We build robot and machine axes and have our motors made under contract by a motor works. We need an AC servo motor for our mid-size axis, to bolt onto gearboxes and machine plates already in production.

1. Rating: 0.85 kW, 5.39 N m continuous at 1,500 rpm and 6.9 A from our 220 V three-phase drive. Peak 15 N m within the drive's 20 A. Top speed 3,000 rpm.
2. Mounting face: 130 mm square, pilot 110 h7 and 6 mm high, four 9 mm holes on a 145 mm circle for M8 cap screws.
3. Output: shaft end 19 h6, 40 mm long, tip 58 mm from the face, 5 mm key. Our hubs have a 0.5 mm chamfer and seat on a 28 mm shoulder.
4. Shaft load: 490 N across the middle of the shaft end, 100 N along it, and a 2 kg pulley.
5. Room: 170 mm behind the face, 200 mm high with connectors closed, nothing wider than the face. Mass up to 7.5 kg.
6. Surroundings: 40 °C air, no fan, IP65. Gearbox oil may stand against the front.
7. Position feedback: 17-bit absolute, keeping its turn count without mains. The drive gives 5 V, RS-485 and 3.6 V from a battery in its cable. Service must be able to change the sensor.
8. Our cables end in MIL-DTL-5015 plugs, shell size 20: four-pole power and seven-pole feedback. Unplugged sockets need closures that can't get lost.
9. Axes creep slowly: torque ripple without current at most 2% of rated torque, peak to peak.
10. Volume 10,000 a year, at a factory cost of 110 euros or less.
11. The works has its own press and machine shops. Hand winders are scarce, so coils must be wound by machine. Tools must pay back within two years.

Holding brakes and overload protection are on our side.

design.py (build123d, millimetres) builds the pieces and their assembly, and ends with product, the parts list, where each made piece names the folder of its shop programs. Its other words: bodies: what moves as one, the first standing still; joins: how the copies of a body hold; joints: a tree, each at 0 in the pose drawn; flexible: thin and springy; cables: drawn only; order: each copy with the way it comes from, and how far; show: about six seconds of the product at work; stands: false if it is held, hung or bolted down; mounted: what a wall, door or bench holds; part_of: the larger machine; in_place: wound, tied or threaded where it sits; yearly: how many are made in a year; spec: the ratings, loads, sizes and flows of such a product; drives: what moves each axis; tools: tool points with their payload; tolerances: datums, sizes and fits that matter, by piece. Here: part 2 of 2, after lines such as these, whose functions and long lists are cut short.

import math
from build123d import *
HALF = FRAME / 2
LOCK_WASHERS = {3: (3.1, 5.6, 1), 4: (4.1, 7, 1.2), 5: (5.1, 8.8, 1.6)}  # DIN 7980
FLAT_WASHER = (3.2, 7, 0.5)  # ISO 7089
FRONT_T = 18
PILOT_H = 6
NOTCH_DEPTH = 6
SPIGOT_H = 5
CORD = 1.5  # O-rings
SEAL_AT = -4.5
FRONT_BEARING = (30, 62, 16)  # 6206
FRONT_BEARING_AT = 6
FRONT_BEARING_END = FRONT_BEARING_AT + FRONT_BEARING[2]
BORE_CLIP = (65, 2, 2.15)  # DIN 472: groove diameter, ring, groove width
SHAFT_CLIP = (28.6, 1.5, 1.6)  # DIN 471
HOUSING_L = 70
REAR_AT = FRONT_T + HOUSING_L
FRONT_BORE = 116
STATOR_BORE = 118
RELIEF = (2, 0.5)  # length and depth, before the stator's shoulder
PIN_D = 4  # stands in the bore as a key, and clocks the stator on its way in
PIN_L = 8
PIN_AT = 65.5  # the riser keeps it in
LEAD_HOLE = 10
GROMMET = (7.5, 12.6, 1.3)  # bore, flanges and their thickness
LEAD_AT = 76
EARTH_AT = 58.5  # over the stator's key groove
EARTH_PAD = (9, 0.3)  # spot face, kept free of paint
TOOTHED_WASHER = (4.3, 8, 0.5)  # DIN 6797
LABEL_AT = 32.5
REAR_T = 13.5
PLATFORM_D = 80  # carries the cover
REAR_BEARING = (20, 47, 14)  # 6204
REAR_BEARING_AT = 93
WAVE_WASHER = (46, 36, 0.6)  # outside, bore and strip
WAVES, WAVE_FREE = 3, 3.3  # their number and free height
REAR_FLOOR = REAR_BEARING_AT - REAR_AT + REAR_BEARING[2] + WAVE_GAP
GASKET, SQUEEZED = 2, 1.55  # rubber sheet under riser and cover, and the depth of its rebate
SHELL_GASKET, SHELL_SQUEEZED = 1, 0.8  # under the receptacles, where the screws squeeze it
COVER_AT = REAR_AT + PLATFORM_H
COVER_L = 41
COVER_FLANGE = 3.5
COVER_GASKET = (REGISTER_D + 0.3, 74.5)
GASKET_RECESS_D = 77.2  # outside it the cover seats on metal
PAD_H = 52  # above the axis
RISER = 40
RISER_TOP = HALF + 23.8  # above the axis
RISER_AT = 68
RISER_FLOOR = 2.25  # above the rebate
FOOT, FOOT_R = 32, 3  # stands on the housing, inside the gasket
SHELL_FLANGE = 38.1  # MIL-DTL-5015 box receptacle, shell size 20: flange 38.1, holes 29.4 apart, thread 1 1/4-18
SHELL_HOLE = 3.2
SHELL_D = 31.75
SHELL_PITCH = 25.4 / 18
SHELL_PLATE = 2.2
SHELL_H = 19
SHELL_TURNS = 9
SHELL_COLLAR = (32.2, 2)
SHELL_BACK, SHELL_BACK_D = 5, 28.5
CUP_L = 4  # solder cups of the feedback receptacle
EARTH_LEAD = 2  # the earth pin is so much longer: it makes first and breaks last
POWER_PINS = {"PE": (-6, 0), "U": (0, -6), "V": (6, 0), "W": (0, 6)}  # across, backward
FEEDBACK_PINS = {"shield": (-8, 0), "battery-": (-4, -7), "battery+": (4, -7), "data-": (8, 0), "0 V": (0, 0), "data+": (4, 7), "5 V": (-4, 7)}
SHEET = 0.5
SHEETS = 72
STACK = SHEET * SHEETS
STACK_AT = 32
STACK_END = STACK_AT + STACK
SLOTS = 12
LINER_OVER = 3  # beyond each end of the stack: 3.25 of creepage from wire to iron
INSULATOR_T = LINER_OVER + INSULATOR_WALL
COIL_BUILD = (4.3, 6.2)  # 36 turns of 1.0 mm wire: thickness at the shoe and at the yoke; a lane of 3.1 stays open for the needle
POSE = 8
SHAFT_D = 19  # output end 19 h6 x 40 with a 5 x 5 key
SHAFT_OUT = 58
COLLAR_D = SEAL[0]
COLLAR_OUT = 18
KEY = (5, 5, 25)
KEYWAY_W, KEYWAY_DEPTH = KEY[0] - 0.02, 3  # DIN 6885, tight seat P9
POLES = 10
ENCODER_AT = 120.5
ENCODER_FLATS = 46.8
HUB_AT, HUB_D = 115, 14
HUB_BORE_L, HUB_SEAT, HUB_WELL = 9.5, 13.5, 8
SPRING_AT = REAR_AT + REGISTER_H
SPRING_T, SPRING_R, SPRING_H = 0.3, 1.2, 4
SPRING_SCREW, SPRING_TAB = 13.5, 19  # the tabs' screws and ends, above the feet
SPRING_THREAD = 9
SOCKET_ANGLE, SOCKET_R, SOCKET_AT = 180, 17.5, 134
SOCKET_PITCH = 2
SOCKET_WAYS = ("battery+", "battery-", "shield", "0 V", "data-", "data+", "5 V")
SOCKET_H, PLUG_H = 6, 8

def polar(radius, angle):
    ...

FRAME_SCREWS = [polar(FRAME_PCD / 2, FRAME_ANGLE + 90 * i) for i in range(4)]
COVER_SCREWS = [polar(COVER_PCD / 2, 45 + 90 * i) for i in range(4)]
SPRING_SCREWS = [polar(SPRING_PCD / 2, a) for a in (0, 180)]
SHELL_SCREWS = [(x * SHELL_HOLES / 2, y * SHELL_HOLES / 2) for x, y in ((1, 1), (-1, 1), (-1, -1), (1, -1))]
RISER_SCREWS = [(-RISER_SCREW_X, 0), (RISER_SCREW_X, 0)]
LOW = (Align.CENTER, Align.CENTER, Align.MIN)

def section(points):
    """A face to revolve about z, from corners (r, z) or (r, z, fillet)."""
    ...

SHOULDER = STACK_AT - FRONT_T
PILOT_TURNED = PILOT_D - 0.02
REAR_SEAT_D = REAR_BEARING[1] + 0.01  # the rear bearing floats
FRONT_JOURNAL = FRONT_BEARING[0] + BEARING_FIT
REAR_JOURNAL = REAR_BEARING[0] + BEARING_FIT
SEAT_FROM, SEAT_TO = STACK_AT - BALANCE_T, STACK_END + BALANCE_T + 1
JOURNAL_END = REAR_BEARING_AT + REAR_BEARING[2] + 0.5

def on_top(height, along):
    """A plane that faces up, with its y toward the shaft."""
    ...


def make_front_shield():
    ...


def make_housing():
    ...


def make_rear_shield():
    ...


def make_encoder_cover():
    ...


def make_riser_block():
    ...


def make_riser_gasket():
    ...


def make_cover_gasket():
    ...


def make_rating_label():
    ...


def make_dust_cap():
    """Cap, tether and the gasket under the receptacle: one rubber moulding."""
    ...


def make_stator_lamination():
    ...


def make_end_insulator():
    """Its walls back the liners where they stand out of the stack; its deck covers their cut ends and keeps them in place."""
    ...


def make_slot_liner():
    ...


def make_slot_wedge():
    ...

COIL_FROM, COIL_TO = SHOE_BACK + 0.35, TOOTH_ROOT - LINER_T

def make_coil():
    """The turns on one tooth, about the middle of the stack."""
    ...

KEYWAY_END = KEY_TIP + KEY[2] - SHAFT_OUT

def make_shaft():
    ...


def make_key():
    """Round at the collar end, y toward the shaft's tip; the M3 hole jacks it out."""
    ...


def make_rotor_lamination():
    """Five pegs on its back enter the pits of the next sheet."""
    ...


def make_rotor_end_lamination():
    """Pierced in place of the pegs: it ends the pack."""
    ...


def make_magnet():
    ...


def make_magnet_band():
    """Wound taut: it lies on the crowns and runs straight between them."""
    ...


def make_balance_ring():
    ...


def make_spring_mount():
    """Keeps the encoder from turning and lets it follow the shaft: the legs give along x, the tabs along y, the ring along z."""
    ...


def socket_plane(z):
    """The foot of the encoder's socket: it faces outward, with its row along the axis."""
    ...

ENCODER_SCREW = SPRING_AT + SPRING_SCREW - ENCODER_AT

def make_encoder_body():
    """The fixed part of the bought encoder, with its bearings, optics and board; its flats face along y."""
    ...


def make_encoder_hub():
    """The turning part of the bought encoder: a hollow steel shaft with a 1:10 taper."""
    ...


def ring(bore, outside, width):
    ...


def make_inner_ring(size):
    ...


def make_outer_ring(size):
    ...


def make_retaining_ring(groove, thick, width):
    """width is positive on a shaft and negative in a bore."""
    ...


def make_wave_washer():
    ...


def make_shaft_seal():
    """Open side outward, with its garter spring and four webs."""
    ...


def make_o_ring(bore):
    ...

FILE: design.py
def make_receptacle(pins, pin_d, pin_top, cup):
    """cup: how far its contacts stand out of the back."""
    with BuildPart() as shell:
        with BuildSketch():
            RectangleRounded(SHELL_FLANGE, SHELL_FLANGE, 3)
            with Locations(SHELL_SCREWS):
                Circle(SHELL_HOLE / 2, mode=Mode.SUBTRACT)
        extrude(amount=SHELL_PLATE)
        r, top, collar, neck = SHELL_D / 2, SHELL_PLATE + SHELL_H, SHELL_COLLAR[0] / 2, SHELL_PLATE + SHELL_COLLAR[1]
        thread = [(r - 0.75 * (i % 2 == 0), top - i * SHELL_PITCH / 2) for i in range(2 * SHELL_TURNS, -1, -1)]
        revolve(section([(0, -SHELL_BACK), (SHELL_BACK_D / 2, -SHELL_BACK), (SHELL_BACK_D / 2, SHELL_PLATE), (collar, SHELL_PLATE), (collar, neck, 0.6), (r - 0.75, neck),
                         *thread, (13.2, top), (13.2, SHELL_PLATE + 2), (0, SHELL_PLATE + 2)]), Axis.Z)
        with Locations((0, 13, SHELL_PLATE + 2)):
            Box(2, 2.4, SHELL_H - 3, align=LOW)  # the key that clocks the plug
        for name, (x, back) in pins.items():
            tip = pin_top + EARTH_LEAD * (name == "PE")
            with Locations((x, -back, -SHELL_BACK - cup)):
                Cylinder(pin_d / 2, SHELL_BACK + cup + tip, align=LOW)
        fillet([e for e in shell.edges().filter_by(GeomType.CIRCLE) if e.radius < pin_d and e.center().Z > pin_top - 1], 0.4 * pin_d)
    return shell.part


def make_screw(d, length, head_d, head_h, socket):
    """Socket cap screw; socket is the key's size."""
    with BuildPart() as screw:
        revolve(section([(0, -length), (d / 2 - 0.12 * d, -length), (d / 2, 0.12 * d - length), (d / 2, 0), (head_d / 2, 0), (head_d / 2, 0.9 * head_h),
                         (head_d / 2 - 0.1 * head_h, head_h), (0, head_h)]), Axis.Z)
        with BuildSketch(Plane.XY.offset(head_h)):
            RegularPolygon(socket / 2, 6, major_radius=False)
        extrude(amount=-0.55 * head_h, mode=Mode.SUBTRACT)
    return screw.part


def make_pan_screw(d, length, head_d, head_h):
    """Pan head with a cross recess."""
    with BuildPart() as screw:
        revolve(section([(0, -length), (d / 2 - 0.12 * d, -length), (d / 2, 0.12 * d - length), (d / 2, 0), (head_d / 2, 0), (head_d / 2, head_h, 0.55 * head_h), (0, head_h)]), Axis.Z)
        with BuildSketch(Plane.XY.offset(head_h)):
            Rectangle(d, 0.22 * d)
            Rectangle(0.22 * d, d)
        extrude(amount=-0.55 * head_h, mode=Mode.SUBTRACT)
    return screw.part


def make_pin():
    with BuildPart() as pin:
        Cylinder(PIN_D / 2, PIN_L, align=LOW)
        chamfer(pin.edges().filter_by(GeomType.CIRCLE), 0.4)
    return pin.part


def make_grommet():
    bore, flange, lip, neck, wall = GROMMET[0] / 2, GROMMET[1] / 2, GROMMET[2], LEAD_HOLE / 2 + 0.1, HALF - STATOR_BORE / 2 + 0.2
    with BuildPart() as grommet:
        revolve(section([(bore, lip, 0.5), (flange, lip, 0.6), (flange, 0), (neck, 0), (neck, -wall), (flange, -wall), (flange, -wall - lip, 0.6), (bore, -wall - lip, 0.5)]), Axis.Z)
    return grommet.part


LUG_T, LUG_BEND, LUG_SLOPE, LUG_L = 0.8, 6, 70, 7


def make_earth_lug():
    with BuildPart() as lug:
        with BuildSketch():
            Circle(4)
            Rectangle(LUG_BEND + 1.5, 4, align=(Align.MIN, Align.CENTER))
            Circle(2.15, mode=Mode.SUBTRACT)
        extrude(amount=LUG_T)
        with Locations(Location((LUG_BEND, 0, LUG_T - 0.1), (0, 90 - LUG_SLOPE, 0))):
            Cylinder(1.8, LUG_L, align=LOW)
    return lug.part


def make_plug(ways):
    """JST PH housing."""
    row = (ways - 1) * SOCKET_PITCH
    with BuildPart() as plug:
        with Locations((0, 0, 1.5)):
            Box(row + 2.9, 3.5, SOCKET_H - 1.5, align=LOW)
        with Locations((0, -1.9, 2.7)):
            Box(row - 0.8, 0.6, SOCKET_H - 2.7, align=LOW)  # key
        with Locations((0, 0, SOCKET_H)):
            Box(row + 3.8, 4.5, PLUG_H - SOCKET_H, align=LOW)
    return plug.part


# ================================================================ places
MOTOR = Plane((0, 0, HALF), x_dir=(-1, 0, 0), z_dir=(0, 1, 0)).location
ROTOR = MOTOR * Rot(0, 0, -POSE)
FLIP = Rot(0, 180, 0)
LUG_AT = HALF - EARTH_PAD[1] + TOOTHED_WASHER[2]  # above the axis
STACK_MIDDLE = STACK_AT + STACK / 2
FEEDBACK_AT = COVER_AT + COVER_L / 2
SHELL_SEATS = [(RISER_TOP, RISER_AT), (PAD_H, FEEDBACK_AT)]  # height above the axis, station


def top(height, station):
    return MOTOR * on_top(height, station).location


def point(x, y, station):
    """A place on the motor, in the product's frame."""
    return [round(-x, 2), round(station, 2), round(HALF + y, 2)]


def way(x, y, back):
    return [round(-x, 3), round(back, 3), round(y, 3)]


if __name__ == "__main__":
    stator_sheet, rotor_sheet, insulator, liner, coil = make_stator_lamination(), make_rotor_lamination(), make_end_insulator(), make_slot_liner(), make_coil()
    wedge, magnet, balance_ring, dust_cap = make_slot_wedge(), make_magnet(), make_balance_ring(), make_dust_cap()
    frame_screw, cover_screw = make_screw(5, 25, 8.5, 5, 4), make_screw(4, 10, 7, 4, 3)
    pan_screw = make_pan_screw(3, 10, 5.6, 2.4)
    flat_washer, lock_washer = ring(*FLAT_WASHER), {d: ring(*size) for d, size in LOCK_WASHERS.items()}
    m3_places = [top(height + SHELL_SQUEEZED + SHELL_PLATE, station) * Pos(x, y) for height, station in SHELL_SEATS for x, y in SHELL_SCREWS]
    m3_places += [MOTOR * Pos(x, y, SPRING_AT + SPRING_T) for x, y in SPRING_SCREWS]
    m3_places += [MOTOR * Rot(0, 0, a) * on_top(ENCODER_FLATS / 2 + SPRING_T, SPRING_AT + SPRING_SCREW).location for a in (0, 180)]
    m4_places = [top(HALF + SQUEEZED + RISER_FLOOR, RISER_AT) * Pos(x, y) for x, y in RISER_SCREWS]
    m4_places += [MOTOR * Pos(x, y, COVER_AT + COVER_FLANGE) for x, y in COVER_SCREWS]
    earth = top(LUG_AT, EARTH_AT)
    assembly = Compound(children=[
        MOTOR * Pos(0, 0, FRONT_T) * make_housing(),  # Housing-1
        MOTOR * make_front_shield(),  # Front shield-1
        MOTOR * Pos(0, 0, REAR_AT) * make_rear_shield(),  # Rear shield-1
        *[MOTOR * Pos(x, y, NOTCH_DEPTH) * FLIP * frame_screw for x, y in FRAME_SCREWS],  # Frame screw
        *[MOTOR * Pos(x, y, REAR_AT + REAR_T + LOCK_WASHERS[5][2]) * frame_screw for x, y in FRAME_SCREWS],  # Frame screw
        *[MOTOR * Pos(x, y, REAR_AT + REAR_T) * lock_washer[5] for x, y in FRAME_SCREWS],  # Lock washer M5
        MOTOR * Pos(0, 0, FRONT_T + SPIGOT_H / 2) * make_o_ring(FRONT_BORE - 2 * CORD),  # Front O-ring-1
        MOTOR * Pos(0, 0, REAR_AT - SPIGOT_H / 2) * make_o_ring(STATOR_BORE - 2 * CORD),  # Rear O-ring-1
        MOTOR * Pos(0, 0, SEAL_AT) * make_shaft_seal(),  # Shaft seal-1
        top(HALF, LABEL_AT) * make_rating_label(),  # Rating label-1
        *[MOTOR * Pos(0, 0, STACK_AT + SHEET * i) * stator_sheet for i in range(SHEETS)],  # Stator lamination
        *[MOTOR * place * insulator for place in (Pos(0, 0, STACK_AT) * FLIP, Pos(0, 0, STACK_END))],  # End insulator
        *[MOTOR * Rot(0, 0, (i + 0.5) * 360 / SLOTS) * Pos(0, 0, STACK_AT - LINER_OVER) * liner for i in range(SLOTS)],  # Slot liner
        *[MOTOR * Rot(0, 0, (i + 0.5) * 360 / SLOTS) * Pos(0, 0, STACK_AT - LINER_OVER) * wedge for i in range(SLOTS)],  # Slot wedge
        *[MOTOR * Rot(0, 0, i * 360 / SLOTS) * Pos(0, 0, STACK_MIDDLE) * coil for i in range(SLOTS)],  # Stator coil
        top(HALF - PIN_L, PIN_AT) * make_pin(),  # Stator pin-1
        ROTOR * make_shaft(),  # Shaft-1
        ROTOR * on_top(SHAFT_D / 2 - KEYWAY_DEPTH, KEYWAY_END - KEY[2] / 2).location * make_key(),  # Key-1
        *[ROTOR * Pos(0, 0, STACK_AT + SHEET * i) * rotor_sheet for i in range(SHEETS - 1)],  # Rotor lamination
        ROTOR * Pos(0, 0, STACK_END - SHEET) * make_rotor_end_lamination(),  # Rotor end lamination-1
        *[ROTOR * Pos(0, 0, z) * balance_ring for z in (SEAT_FROM, STACK_END)],  # Balance ring
        *[ROTOR * Rot(0, 0, i * 360 / POLES) * Pos(0, 0, STACK_MIDDLE) * magnet for i in range(POLES)],  # Rotor magnet
        ROTOR * Pos(0, 0, STACK_MIDDLE) * make_magnet_band(),  # Magnet band-1
        ROTOR * Pos(0, 0, FRONT_BEARING_AT) * make_inner_ring(FRONT_BEARING),  # Front bearing inner ring-1
        MOTOR * Pos(0, 0, FRONT_BEARING_AT) * make_outer_ring(FRONT_BEARING),  # Front bearing outer ring-1
        ROTOR * Pos(0, 0, REAR_BEARING_AT) * make_inner_ring(REAR_BEARING),  # Rear bearing inner ring-1
        MOTOR * Pos(0, 0, REAR_BEARING_AT) * make_outer_ring(REAR_BEARING),  # Rear bearing outer ring-1
        MOTOR * Pos(0, 0, FRONT_BEARING_END) * make_retaining_ring(BORE_CLIP[0], BORE_CLIP[1], -5),  # Bore circlip-1
        ROTOR * Pos(0, 0, FRONT_BEARING_AT - SHAFT_CLIP[1]) * make_retaining_ring(SHAFT_CLIP[0], SHAFT_CLIP[1], 3.4),  # Shaft circlip-1
        MOTOR * Pos(0, 0, REAR_BEARING_AT + REAR_BEARING[2] - 0.15) * make_wave_washer(),  # Wave washer-1
        top(HALF, LEAD_AT) * make_grommet(),  # Grommet-1
        earth * make_earth_lug(),  # Earth lug-1
        earth * Pos(0, 0, -TOOTHED_WASHER[2]) * ring(*TOOTHED_WASHER),  # Earth washer-1
        earth * Pos(0, 0, LUG_T + LOCK_WASHERS[4][2]) * make_pan_screw(4, 8, 8, 3.1),  # Earth screw-1
        top(HALF + SQUEEZED - GASKET, RISER_AT) * make_riser_gasket(),  # Riser gasket-1
        top(HALF + SQUEEZED, RISER_AT) * make_riser_block(),  # Riser block-1
        top(RISER_TOP + SHELL_SQUEEZED, RISER_AT) * make_receptacle(POWER_PINS, 2.4, 17, 0),  # Power receptacle-1
        top(PAD_H + SHELL_SQUEEZED, FEEDBACK_AT) * make_receptacle(FEEDBACK_PINS, 1.6, 16, CUP_L),  # Feedback receptacle-1
        *[top(height, station) * dust_cap for height, station in SHELL_SEATS],  # Dust cap
        MOTOR * Pos(0, 0, SPRING_AT) * make_spring_mount(),  # Spring mount-1
        MOTOR * Pos(0, 0, ENCODER_AT) * make_encoder_body(),  # Encoder body-1
        ROTOR * Pos(0, 0, HUB_AT) * make_encoder_hub(),  # Encoder hub-1
        ROTOR * Pos(0, 0, HUB_AT + HUB_SEAT) * make_screw(4, 12, 7, 4, 3),  # Hub screw, thread lock-1
        MOTOR * socket_plane(SOCKET_AT).location * make_plug(len(SOCKET_WAYS)),  # Harness plug-1
        MOTOR * Pos(0, 0, COVER_AT) * make_cover_gasket(),  # Cover gasket-1
        MOTOR * Pos(0, 0, COVER_AT) * make_encoder_cover(),  # Encoder cover-1
        *[place * lock_washer[4] for place in m4_places + [earth * Pos(0, 0, LUG_T)]],  # Lock washer M4
        *[place * Pos(0, 0, LOCK_WASHERS[4][2]) * cover_screw for place in m4_places],  # Cover screw
        *[place * flat_washer for place in m3_places],  # Flat washer M3
        *[place * Pos(0, 0, FLAT_WASHER[2]) * lock_washer[3] for place in m3_places],  # Lock washer M3
        *[place * Pos(0, 0, FLAT_WASHER[2] + LOCK_WASHERS[3][2]) * pan_screw for place in m3_places],  # Pan screw
    ])


# ================================================================ wiring
# Motor power: three phases from the 220 V drive, 6.9 A rated and 20 A peak, through the power receptacle (23 A contacts).
#   Pins 2, 3, 4 take the leads U, V, W (1 mm2, PTFE), which are laced to the winding. Each feeds four coils in series: those of
#   U and V circle their teeth right, left, left, right, those of W left, right, right, left. The three ends meet in the star point.
#   Pin 1 leads, is bonded to the receptacle's shell, and takes the earth lead to the lug. Under the lug a toothed washer bites
#   the housing's bare spot face. Shields, riser and cover seat on bare metal too.
#   Each lead ends in a crimped pin, which snaps into the receptacle from behind while this is held 50 above the riser;
#   the slack then lies in one turn inside the riser.
# Encoder: 5 V, 0.1 A from the drive on pins 7 and 5 of the feedback receptacle, RS-485 on 6 and 4, shield on 1; on 3 and 2, 3.6 V
#   from the battery in the drive's cable, which keeps the count of turns without power. The harness takes all seven to the
#   encoder's socket, in a loop that lets the cover come off.
# There is no brake or fan. Fuses and overload protection belong to the drive, and the stop button cuts the drive, in the machine's cabinet.
PHASES = {"U": (120, 150, 300, 330), "V": (90, 60, -90, -120), "W": (30, 0, -150, -180)}  # teeth, from the lead to the star point
COLOURS = {"U": "red", "V": "yellow", "W": "blue", "PE": "green"}
LEAD_D, SLEEVE_D, HARNESS_D = 1.8, 1.6, 1
COIL_ENDS = 4  # a coil's two ends leave it so many degrees to each side of its middle
BRIDGE_R, LINK_R, STAR_R, LINKS_AT = 46.8, {"U": 43, "V": 45.5, "W": 48}, 50.5, 81
LEAD_X, LEAD_ROW = {"U": -1.9, "V": 0, "W": 1.9}, 78  # side by side in the grommet
SLACK = {  # each lead's way through the riser: across, above the housing, backward
    "U": [(-14.5, 10.5, 2.5), (-8.5, 10, -12), (7, 15, -6), (8, 15, 8.5), (-8.5, 6, 11.5), (-14.5, 13.5, 3)],
    "V": [(-7, 14.5, 12), (-15, 17, 2.5), (-11.5, 18, -7.5), (-8, 12, -14.5), (0.5, 7, -12.5), (7.5, 8.5, -4)],
    "W": [(-9, 10, 1.5), (-11.5, 12, -4.5), (-7, 13, -12.5), (8, 18.5, -12), (15, 15.5, -5), (8.5, 12, 5)],
    "PE": [(11.5, 17, -7), (15, 17.5, 5), (9.5, 15.5, 11.5), (-1, 18, 15), (-9.5, 11, 12.5), (-10, 10.5, 4.5)],
}
LOOP_R = 29.5
PLUG_END = SOCKET_R + PLUG_H
LUG_END = (LUG_BEND + polar(LUG_L, LUG_SLOPE)[0], LUG_AT + LUG_T + polar(LUG_L, LUG_SLOPE)[1], EARTH_AT)
UP = (0, 1, 0)


def wire(d, colour, *stops):
    return {"d": d, "finish": f"{colour} plastic", "through": [["frame", point(*at), way(*heading)] for at, heading in stops]}


def circling(radius, angle, station, sense=1, rise=0):
    """A stop of a wire that runs round the motor's axis."""
    return (*polar(radius, angle), station), (*polar(sense, angle + 90), rise)


def coil_back(radius):
    """Where a wire lies on the back of a coil."""
    return STACK_END + INSULATOR_T + COIL_BUILD[0] + (COIL_BUILD[1] - COIL_BUILD[0]) * (radius - COIL_FROM) / (COIL_TO - COIL_FROM) + 0.6


def link(first, last, radius, station, colour):
    """A sleeved wire along the back of the winding, from one angle to another."""
    sense, count = math.copysign(1, last - first), max(2, round(abs(last - first) / 20))
    angles = [first + (last - first) * i / count for i in range(count + 1)]
    return wire(SLEEVE_D, colour, *[circling(radius, a, coil_back(radius) if a in (first, last) else station, sense) for a in angles])


def ends(phase):
    """The angles of a phase's eight coil ends, from its lead to the star point."""
    sense = math.copysign(1, PHASES[phase][1] - PHASES[phase][0])
    return [tooth + side * sense * COIL_ENDS for tooth in PHASES[phase] for side in (-1, 1)]


def slack(name, start):
    """A lead's turn inside the riser, and its way up into the receptacle."""
    across, back = POWER_PINS[name]
    cup = (across, RISER_TOP + SHELL_SQUEEZED - SHELL_BACK, RISER_AT + back)
    places = [Vector(p) for p in (start, *[(x, HALF + up, RISER_AT + z) for x, up, z in SLACK[name]], cup)]
    chords = [(b - a).normalized() for a, b in zip(places, places[1:])] + [Vector(0, 1.5, 0)]
    return [(tuple(place), tuple(before + after)) for place, before, after in zip(places[1:], chords, chords[1:])]


def lead(phase, *along_winding):
    below, inside, above = ((LEAD_X[phase], height, LEAD_ROW + back) for height, back in ((53.5, 1.2), (58.5, 0), (HALF, -1.5)))
    return wire(LEAD_D, COLOURS[phase], *along_winding, (below, (0, 1, -0.25)), (inside, (0, 1, -0.25)), (above, (0, 1, -0.2)), *slack(phase, above))


def harness(i, name, colour):
    """A core's way from the plug, round the encoder and up to its solder cup."""
    level, (cup_x, cup_back) = SOCKET_AT + (i - len(SOCKET_WAYS) // 2) * SOCKET_PITCH, FEEDBACK_PINS[name]
    cup = (cup_x, PAD_H + SHELL_SQUEEZED - SHELL_BACK - CUP_L, FEEDBACK_AT + cup_back)
    return wire(HARNESS_D, colour, ((*polar(PLUG_END, SOCKET_ANGLE), level), (*polar(1, SOCKET_ANGLE), 0)),
                *[circling(LOOP_R, SOCKET_ANGLE + a, level) for a in (9, 50, 90, 130, 170, 210, 240)], (cup, UP))


cables = [
    lead("U", circling(48, ends("U")[0], coil_back(48), -1, 0.2), circling(48, 102, LINKS_AT - 1, -1, 0.1)),
    lead("V", ((*polar(43, ends("V")[0]), coil_back(43)), (0.3, 1, 0.45))),
    lead("W", circling(48, ends("W")[0], coil_back(48)), circling(48, 56, LINKS_AT), circling(48, 78, LINKS_AT)),
    wire(LEAD_D, COLOURS["PE"], (LUG_END, (*polar(1, LUG_SLOPE), 0)), *slack("PE", LUG_END)),
    *[link(*ends(phase)[i:i + 2], BRIDGE_R, coil_back(BRIDGE_R) + 0.5, "brown") for phase in PHASES for i in (1, 5)],
    *[link(*ends(phase)[3:5], LINK_R[phase], LINKS_AT, COLOURS[phase]) for phase in PHASES],
    *[link(ends(phase)[7] % 360, ends("V")[7] % 360, STAR_R, LINKS_AT, "black") for phase in "UW"],
    *[harness(i, *core) for i, core in enumerate(zip(SOCKET_WAYS, ("brown", "grey", "green", "black", "white", "blue", "red")))],
]


# ================================================================ product
def copies(piece, count, first=1):
    return [f"{piece}-{i}" for i in range(first, first + count)]


def put(names, source, travel):
    return {"put": [names] if isinstance(names, str) else names, "from": source, "travel": travel}


def with_washers(source, travel, screws, *washers):
    """Each screw comes with its washers captive on it."""
    steps = []
    for screw, *own in zip(screws, *washers):
        steps += [{"group": f"{screw} with washers", "steps": [put(screw, source, 10), *[put(washer, [-v for v in source], travel) for washer in own]]},
                  put(f"@{screw} with washers", source, travel)]
    return steps


def pan_screws(source, travel, count, first):
    return with_washers(source, travel, *[copies(piece, count, first) for piece in ("Pan screw", "Lock washer M3", "Flat washer M3")])


def cover_screws(source, travel, count, first):
    return with_washers(source, travel, *[copies(piece, count, first) for piece in ("Cover screw", "Lock washer M4")])


def fit(diameter, z, size, **more):
    """A round face on the motor's axis, with its band about the size as drawn."""
    return {"at": [0, 0, z], "d": diameter, "size": size, **more}


FRONT, REAR, ABOVE, BELOW = [0, -1, 0], [0, 1, 0], [0, 0, 1], [0, 0, -1]
STATOR_SHEETS, ROTOR_SHEETS = copies("Stator lamination", SHEETS), [*copies("Rotor lamination", SHEETS - 1), "Rotor end lamination-1"]
COILS, LINERS, WEDGES, MAGNETS = copies("Stator coil", SLOTS), copies("Slot liner", SLOTS), copies("Slot wedge", SLOTS), copies("Rotor magnet", POLES)
BLACK, RUBBER = "#161617 paint", "#2b2b2c rubber"
ENCODER_UNIT = "absolute encoder 48 mm with its own bearings, 17 bit and 16 bit multi-turn, 9 mm 1:10 taper bore with M5 back-off thread, 5 V 0.1 A, RS-485, 3.6 V backup input"

product = {
    "name": "AC servo motor, 130 mm flange, 0.85 kW",
    "yearly": 10000,
    "pieces": {
        "Housing": {"folder": "housing", "material": "aluminium 6063-T6", "finish": BLACK},
        "Front shield": {"folder": "front_shield", "material": "aluminium A380", "finish": BLACK},  # its turned face and pilot are bright
        "Rear shield": {"folder": "rear_shield", "material": "aluminium A380", "finish": BLACK},
        "Encoder cover": {"folder": "encoder_cover", "material": "aluminium A380", "finish": "#e8403a paint"},
        "Riser block": {"folder": "riser_block", "material": "aluminium A380", "finish": BLACK},
        "Riser gasket": {"folder": "riser_gasket", "material": "rubber NBR", "finish": "black rubber"},
        "Cover gasket": {"folder": "cover_gasket", "material": "rubber NBR", "finish": "black rubber"},
        "Dust cap": {"folder": "dust_cap", "material": "rubber NBR", "finish": RUBBER},
        "Rating label": {"folder": "rating_label", "material": "PET", "finish": "white plastic"},
        "Stator lamination": {"folder": "stator_lamination", "material": "electrical steel M400-50A", "finish": "steel"},
        "End insulator": {"folder": "end_insulator", "material": "PA6-GF30 V0", "finish": "black plastic"},
        "Slot liner": {"folder": "slot_liner", "material": "card", "finish": "#e8e0c8 plastic", "flexible": True},  # aramid paper of class F
        "Slot wedge": {"folder": "slot_wedge", "material": "phenolic laminate", "finish": "#a8b070 plastic"},
        "Shaft": {"folder": "shaft", "material": "steel C45", "finish": "steel"},
        "Rotor lamination": {"folder": "rotor_lamination", "material": "electrical steel M400-50A", "finish": "steel"},
        "Rotor end lamination": {"folder": "rotor_end_lamination", "material": "electrical steel M400-50A", "finish": "steel"},
        "Balance ring": {"folder": "balance_ring", "material": "aluminium 5052-H32", "finish": "aluminium"},
        "Spring mount": {"folder": "spring_mount", "material": "stainless spring steel 301", "finish": "stainless steel", "flexible": True},
        "Stator coil": {"bought": "enamelled copper wire 1.0 mm, class F, 36 turns", "material": "copper", "finish": "copper", "grams": 32},
        "Rotor magnet": {"bought": "NdFeB magnet N42SH, bread loaf 35.6 x 19 x 4.2, crown R20", "material": "steel", "finish": "nickel", "grams": 17.4},
        "Magnet band": {"bought": "glass fibre banding tape with resin, 0.25 mm", "material": "glass fibre", "finish": "#c9b878 plastic", "grams": 4},
        "Key": {"bought": "parallel key DIN 6885 5x5x25, one round end, M3 jacking hole", "material": "steel C45", "finish": "steel", "grams": 4.5},
        "Front bearing inner ring": {"bought": "ball bearing 6206-2RS, 30 x 62 x 16", "material": "bearing steel 100Cr6", "finish": "steel", "grams": 60},
        "Front bearing outer ring": {"bought": "ball bearing 6206-2RS, 30 x 62 x 16", "material": "bearing steel 100Cr6", "finish": "steel", "grams": 140},
        "Rear bearing inner ring": {"bought": "ball bearing 6204-2RS, 20 x 47 x 14", "material": "bearing steel 100Cr6", "finish": "steel", "grams": 32},
        "Rear bearing outer ring": {"bought": "ball bearing 6204-2RS, 20 x 47 x 14", "material": "bearing steel 100Cr6", "finish": "steel", "grams": 74},
        "Bore circlip": {"bought": "circlip DIN 472 62x2", "material": "spring steel", "finish": "blackened steel", "grams": 13, "flexible": True},
        "Shaft circlip": {"bought": "circlip DIN 471 30x1.5", "material": "spring steel", "finish": "blackened steel", "grams": 3.5, "flexible": True},
        "Wave washer": {"bought": "wave spring washer for a 47 mm bearing, {} x {} x {}, {} waves, {} mm free".format(*WAVE_WASHER, WAVES, WAVE_FREE),
                        "material": "spring steel", "finish": "blackened steel", "grams": 3, "flexible": True},
        "Shaft seal": {"bought": "radial shaft seal DIN 3760 28x45x7 NBR", "material": "rubber NBR", "finish": "black rubber", "grams": 11},
        "Front O-ring": {"bought": "ORING 113x1.5", "material": "rubber NBR"},
        "Rear O-ring": {"bought": "ORING 115x1.5", "material": "rubber NBR"},
        "Stator pin": {"bought": "ISO2338 4x8"},
        "Frame screw": {"bought": "ISO4762 M5x25", "finish": "blackened steel"},  # the four in the flange have thread locker in place of a washer
        "Cover screw": {"bought": "ISO4762 M4x10", "finish": "zinc steel"},
        "Hub screw, thread lock": {"bought": "ISO4762 M4x12"},  # tightened to 2 N m
        "Pan screw": {"bought": "ISO7045 M3x10", "finish": "nickel"},
        "Flat washer M3": {"bought": "ISO7089 M3", "finish": "nickel"},
        "Lock washer M3": {"bought": "spring lock washer DIN 7980 M3", "material": "spring steel", "finish": "nickel", "grams": 0.1},
        "Lock washer M4": {"bought": "spring lock washer DIN 7980 M4", "material": "spring steel", "finish": "zinc steel", "grams": 0.2},
        "Lock washer M5": {"bought": "spring lock washer DIN 7980 M5", "material": "spring steel", "finish": "blackened steel", "grams": 0.4},
        "Earth screw": {"bought": "ISO7045 M4x8"},
        "Earth washer": {"bought": "toothed lock washer DIN 6797 M4", "material": "spring steel", "finish": "zinc steel", "grams": 0.1},
        "Earth lug": {"bought": "crimp ring terminal M4, 0.5 to 1.5 mm2, angled", "material": "copper", "finish": "tin", "grams": 0.8},
        "Grommet": {"bought": "rubber grommet for a 10 mm hole in a 6 mm wall, bore 7.5", "material": "rubber NBR", "finish": "black rubber", "grams": 0.5},
        "Power receptacle": {"bought": "connector MIL-DTL-5015 20-4P, box receptacle, 4 snap-in crimp pins, 23 A 500 V, earth pin leading and bonded to the shell",
                             "material": "aluminium", "finish": BLACK, "grams": 34},
        "Feedback receptacle": {"bought": "connector MS3102A20, box receptacle, 7 pins, 13 A", "material": "aluminium", "finish": BLACK, "grams": 31},
        "Encoder body": {"bought": ENCODER_UNIT, "material": "aluminium", "finish": "aluminium", "grams": 70,
                         "threads": [{"male": False, "d": 3, "pitch": 0.5, "from": [0, side * ENCODER_FLATS / 2, ENCODER_SCREW],
                                      "to": [0, side * (ENCODER_FLATS / 2 - SPRING_THREAD), ENCODER_SCREW]} for side in (1, -1)]},
        "Encoder hub": {"bought": ENCODER_UNIT, "material": "stainless steel 420", "finish": "steel", "grams": 25},
        "Harness plug": {"bought": "JST PHR-7 keyed plug, 7 ways, 2 A", "material": "PA6", "finish": "white plastic", "grams": 0.4},
    },
    "bodies": {
        "frame": ["Housing-1"],
        "rotor": ["Shaft-1", "Key-1", *ROTOR_SHEETS, *copies("Balance ring", 2), *MAGNETS, "Magnet band-1", "Front bearing inner ring-1", "Rear bearing inner ring-1",
                  "Shaft circlip-1", "Encoder hub-1", "Hub screw, thread lock-1"],
    },
    "joins": [
        # the stator stack is laser welded along its three weld grooves, and varnished when wound
        *[[a, b, "weld"] for a, b in zip(STATOR_SHEETS, STATOR_SHEETS[1:])],
        # it is shrunk into the housing
        *[[sheet, "Housing-1", "press"] for sheet in STATOR_SHEETS[round(RELIEF[0] / SHEET):]],
        *[[liner, coil, "glue"] for liner, coil in zip(LINERS, COILS)],  # the varnish bonds them
        *[[wedge, liner, "glue"] for wedge, liner in zip(WEDGES, LINERS)],
        *[[coil, insulator, "tie"] for coil in COILS for insulator in copies("End insulator", 2)],
        ["Stator pin-1", "Housing-1", "press"],  # m6 in H7, a transition fit under the riser's floor
        ["Rating label-1", "Housing-1", "glue"],
        ["Shaft seal-1", "Front shield-1", "press"],
        # the die presses each rotor sheet's pegs into the next, and gives out a finished pack
        *[[a, b, "press"] for a, b in zip(ROTOR_SHEETS, ROTOR_SHEETS[1:])],
        # the rotor's core and both balance rings sit on a knurl, the bearings on ground seats; the key is tapped into a P9 keyway
        *[[piece, "Shaft-1", "press"] for piece in ROTOR_SHEETS + copies("Balance ring", 2) + ["Front bearing inner ring-1", "Rear bearing inner ring-1", "Key-1"]],
        *[[magnet, ROTOR_SHEETS[i], "glue"] for magnet in MAGNETS for i in (1, SHEETS // 2, -2)],
        *[["Magnet band-1", magnet, "glue"] for magnet in MAGNETS],
        ["Harness plug-1", "Encoder body-1", "press"],  # held by its contacts and a friction latch
    ],
    "joints": [{"name": "shaft", "type": "hinge", "on": "frame", "moves": "rotor", "at": [0, 0, HALF], "axis": FRONT}],
    "drives": [{"joint": "shaft", "by": [STATOR_SHEETS[SHEETS // 2], "Magnet band-1"], "rated": 5.39, "peak": 15, "speed": 1500 * 6, "brake": False}],
    "tools": [{"on": "Shaft-1", "at": [0, -(SHAFT_OUT + COLLAR_OUT) / 2, HALF], "payload_kg": 2}],  # a pulley or coupling
    "cables": cables,
    "order": [
        put("Housing-1", ABOVE, 10),
        put("Stator pin-1", ABOVE, 10),
        {"group": "stator", "steps": [
            *[put(sheet, REAR, 5) for sheet in STATOR_SHEETS],
            put(LINERS, REAR, STACK + 5),
            put("End insulator-1", FRONT, 10),
            put("End insulator-2", REAR, 10),
            {"put": COILS, "in_place": "wound"},
            put(WEDGES, REAR, STACK + 15),
        ]},
        # the stack drops into the hot housing with its key groove on the pin
        put("@stator", REAR, 70),
        put("Grommet-1", ABOVE, 12),
        {"group": "rotor", "steps": [
            put("Shaft-1", ABOVE, 10),
            put("Balance ring-1", REAR, 100),
            {"group": "rotor pack", "steps": [put(sheet, FRONT, 2) for sheet in ROTOR_SHEETS[::-1]]},
            put("@rotor pack", REAR, 100),
            put("Balance ring-2", REAR, 100),
            *[put(magnet, way(*polar(1, 90 - POSE + i * 360 / POLES), 0), 10) for i, magnet in enumerate(MAGNETS)],
            {"put": ["Magnet band-1"], "in_place": "wound"},
            put(["Rear bearing inner ring-1", "Rear bearing outer ring-1"], REAR, 35),
        ]},
        {"group": "drive end", "steps": [
            put("Front shield-1", ABOVE, 10),
            put(["Front bearing inner ring-1", "Front bearing outer ring-1"], REAR, 25),
            put("Bore circlip-1", REAR, 10),
            put("Front O-ring-1", REAR, 10),
            put("@rotor", REAR, 90),
            put("Shaft circlip-1", FRONT, 70),
            put("Shaft seal-1", FRONT, 65),
        ]},
        put("@drive end", FRONT, 110),
        put(copies("Frame screw", 4), FRONT, 30),
        {"group": "rear end", "steps": [put("Rear shield-1", ABOVE, 10), put("Rear O-ring-1", FRONT, 10), put("Wave washer-1", FRONT, 30)]},
        put("@rear end", REAR, 45),
        *with_washers(REAR, 30, copies("Frame screw", 4, 5), copies("Lock washer M5", 4)),
        put("Earth washer-1", ABOVE, 10),
        put("Earth lug-1", ABOVE, 10),
        *with_washers(ABOVE, 10, ["Earth screw-1"], ["Lock washer M4-7"]),
        put("Riser gasket-1", ABOVE, 15),
        put("Riser block-1", ABOVE, 15),
        *cover_screws(ABOVE, 35, 2, 1),
        # a cap's gasket is slipped over the back of its receptacle, then the cap is swung over on its tether
        {"group": "power socket", "steps": [put("Power receptacle-1", ABOVE, 10), put("Dust cap-1", ABOVE, 35)]},
        put("@power socket", ABOVE, 15),
        *pan_screws(ABOVE, 12, 4, 1),
        put("Spring mount-1", REAR, 25),
        *pan_screws(REAR, 25, 2, 9),
        put(["Encoder body-1", "Encoder hub-1"], REAR, 25),
        put("Hub screw, thread lock-1", REAR, 30),
        # the tabs are screwed on last, so that the mount is free of strain; then the rotor is held at electrical zero and the encoder stores it
        *pan_screws(ABOVE, 12, 1, 11),
        *pan_screws(BELOW, 12, 1, 12),
        put("Cover gasket-1", REAR, 30),
        {"group": "cover", "steps": [
            put("Encoder cover-1", ABOVE, 10),
            {"group": "feedback socket", "steps": [put("Feedback receptacle-1", ABOVE, 10), put("Dust cap-2", ABOVE, 35)]},
            put("@feedback socket", ABOVE, 15),
            *pan_screws(ABOVE, 12, 4, 5),
        ]},
        put("Harness plug-1", way(*polar(1, SOCKET_ANGLE), 0), 10),
        put("@cover", REAR, 40),
        *cover_screws(REAR, 45, 4, 3),
        put("Key-1", way(*polar(1, 90 - POSE), 0), 10),
        put("Rating label-1", ABOVE, 10),
    ],
    "show": [{"move": {"shaft": 90}, "seconds": 0.7}, {"move": {"shaft": 180}, "seconds": 0.7}, {"move": {"shaft": 1080}, "seconds": 2.6, "steady": True},
             {"move": {"shaft": 0}, "seconds": 2}],

    "tolerances": {
        "Front shield": {"features": [fit(PILOT_TURNED, -PILOT_H / 2, "js7", position=0.03), fit(FRONT_BEARING[1], FRONT_BEARING_END - 8, "H6", position=0.02, ra=0.8)]},
        "Rear shield": {"features": [fit(REAR_SEAT_D, REAR_FLOOR - 8, "JS6", position=0.02, ra=0.8)]},
        "Housing": {"features": [fit(STATOR_BORE, HOUSING_L / 2, "H6", position=0.03), fit(FRONT_BORE, SHOULDER / 2, "H7", position=0.03)]},
        "Encoder cover": {"datums": [[(GASKET_RECESS_D + PLATFORM_D) / 4, 0, 0]], "features": [{"at": [sum(COVER_GASKET) / 4, 0, SQUEEZED], "place": 0.05}]},
        "Riser block": {"datums": [[0, 0, -SQUEEZED]], "features": [{"at": [(FOOT + RISER) / 4, 0, 0], "place": 0.05}]},
        "Shaft": {"features": [fit(SHAFT_D, -2 * COLLAR_OUT, "h6", position=0.02, ra=0.8), fit(COLLAR_D, 0, "h8", ra=0.4),
                               fit(FRONT_JOURNAL, FRONT_BEARING_END - 8, "h5", position=0.01, ra=0.4), fit(REAR_JOURNAL, JOURNAL_END - 8, "h5", position=0.01, ra=0.4)]},
    },
    "stands": False,
    "mounted": ["Front shield-1"],
    "part_of": "robot or machine axis",
    "spec": {
        "grams": 6400,
        "size": [130, 209, 177.6],
        "volts": 220, "watts": 850, "ip": 65, "rpm": 3000,
        "mates": [["Front shield-1", "PCD 145"]],
        "loads": [{"on": "Shaft-1", "newtons": 490, "way": [0, 0, -1], "at": [0, -(SHAFT_OUT + COLLAR_OUT) / 2, HALF]}, {"joint": "shaft", "newton_metres": 15}],
    },
}
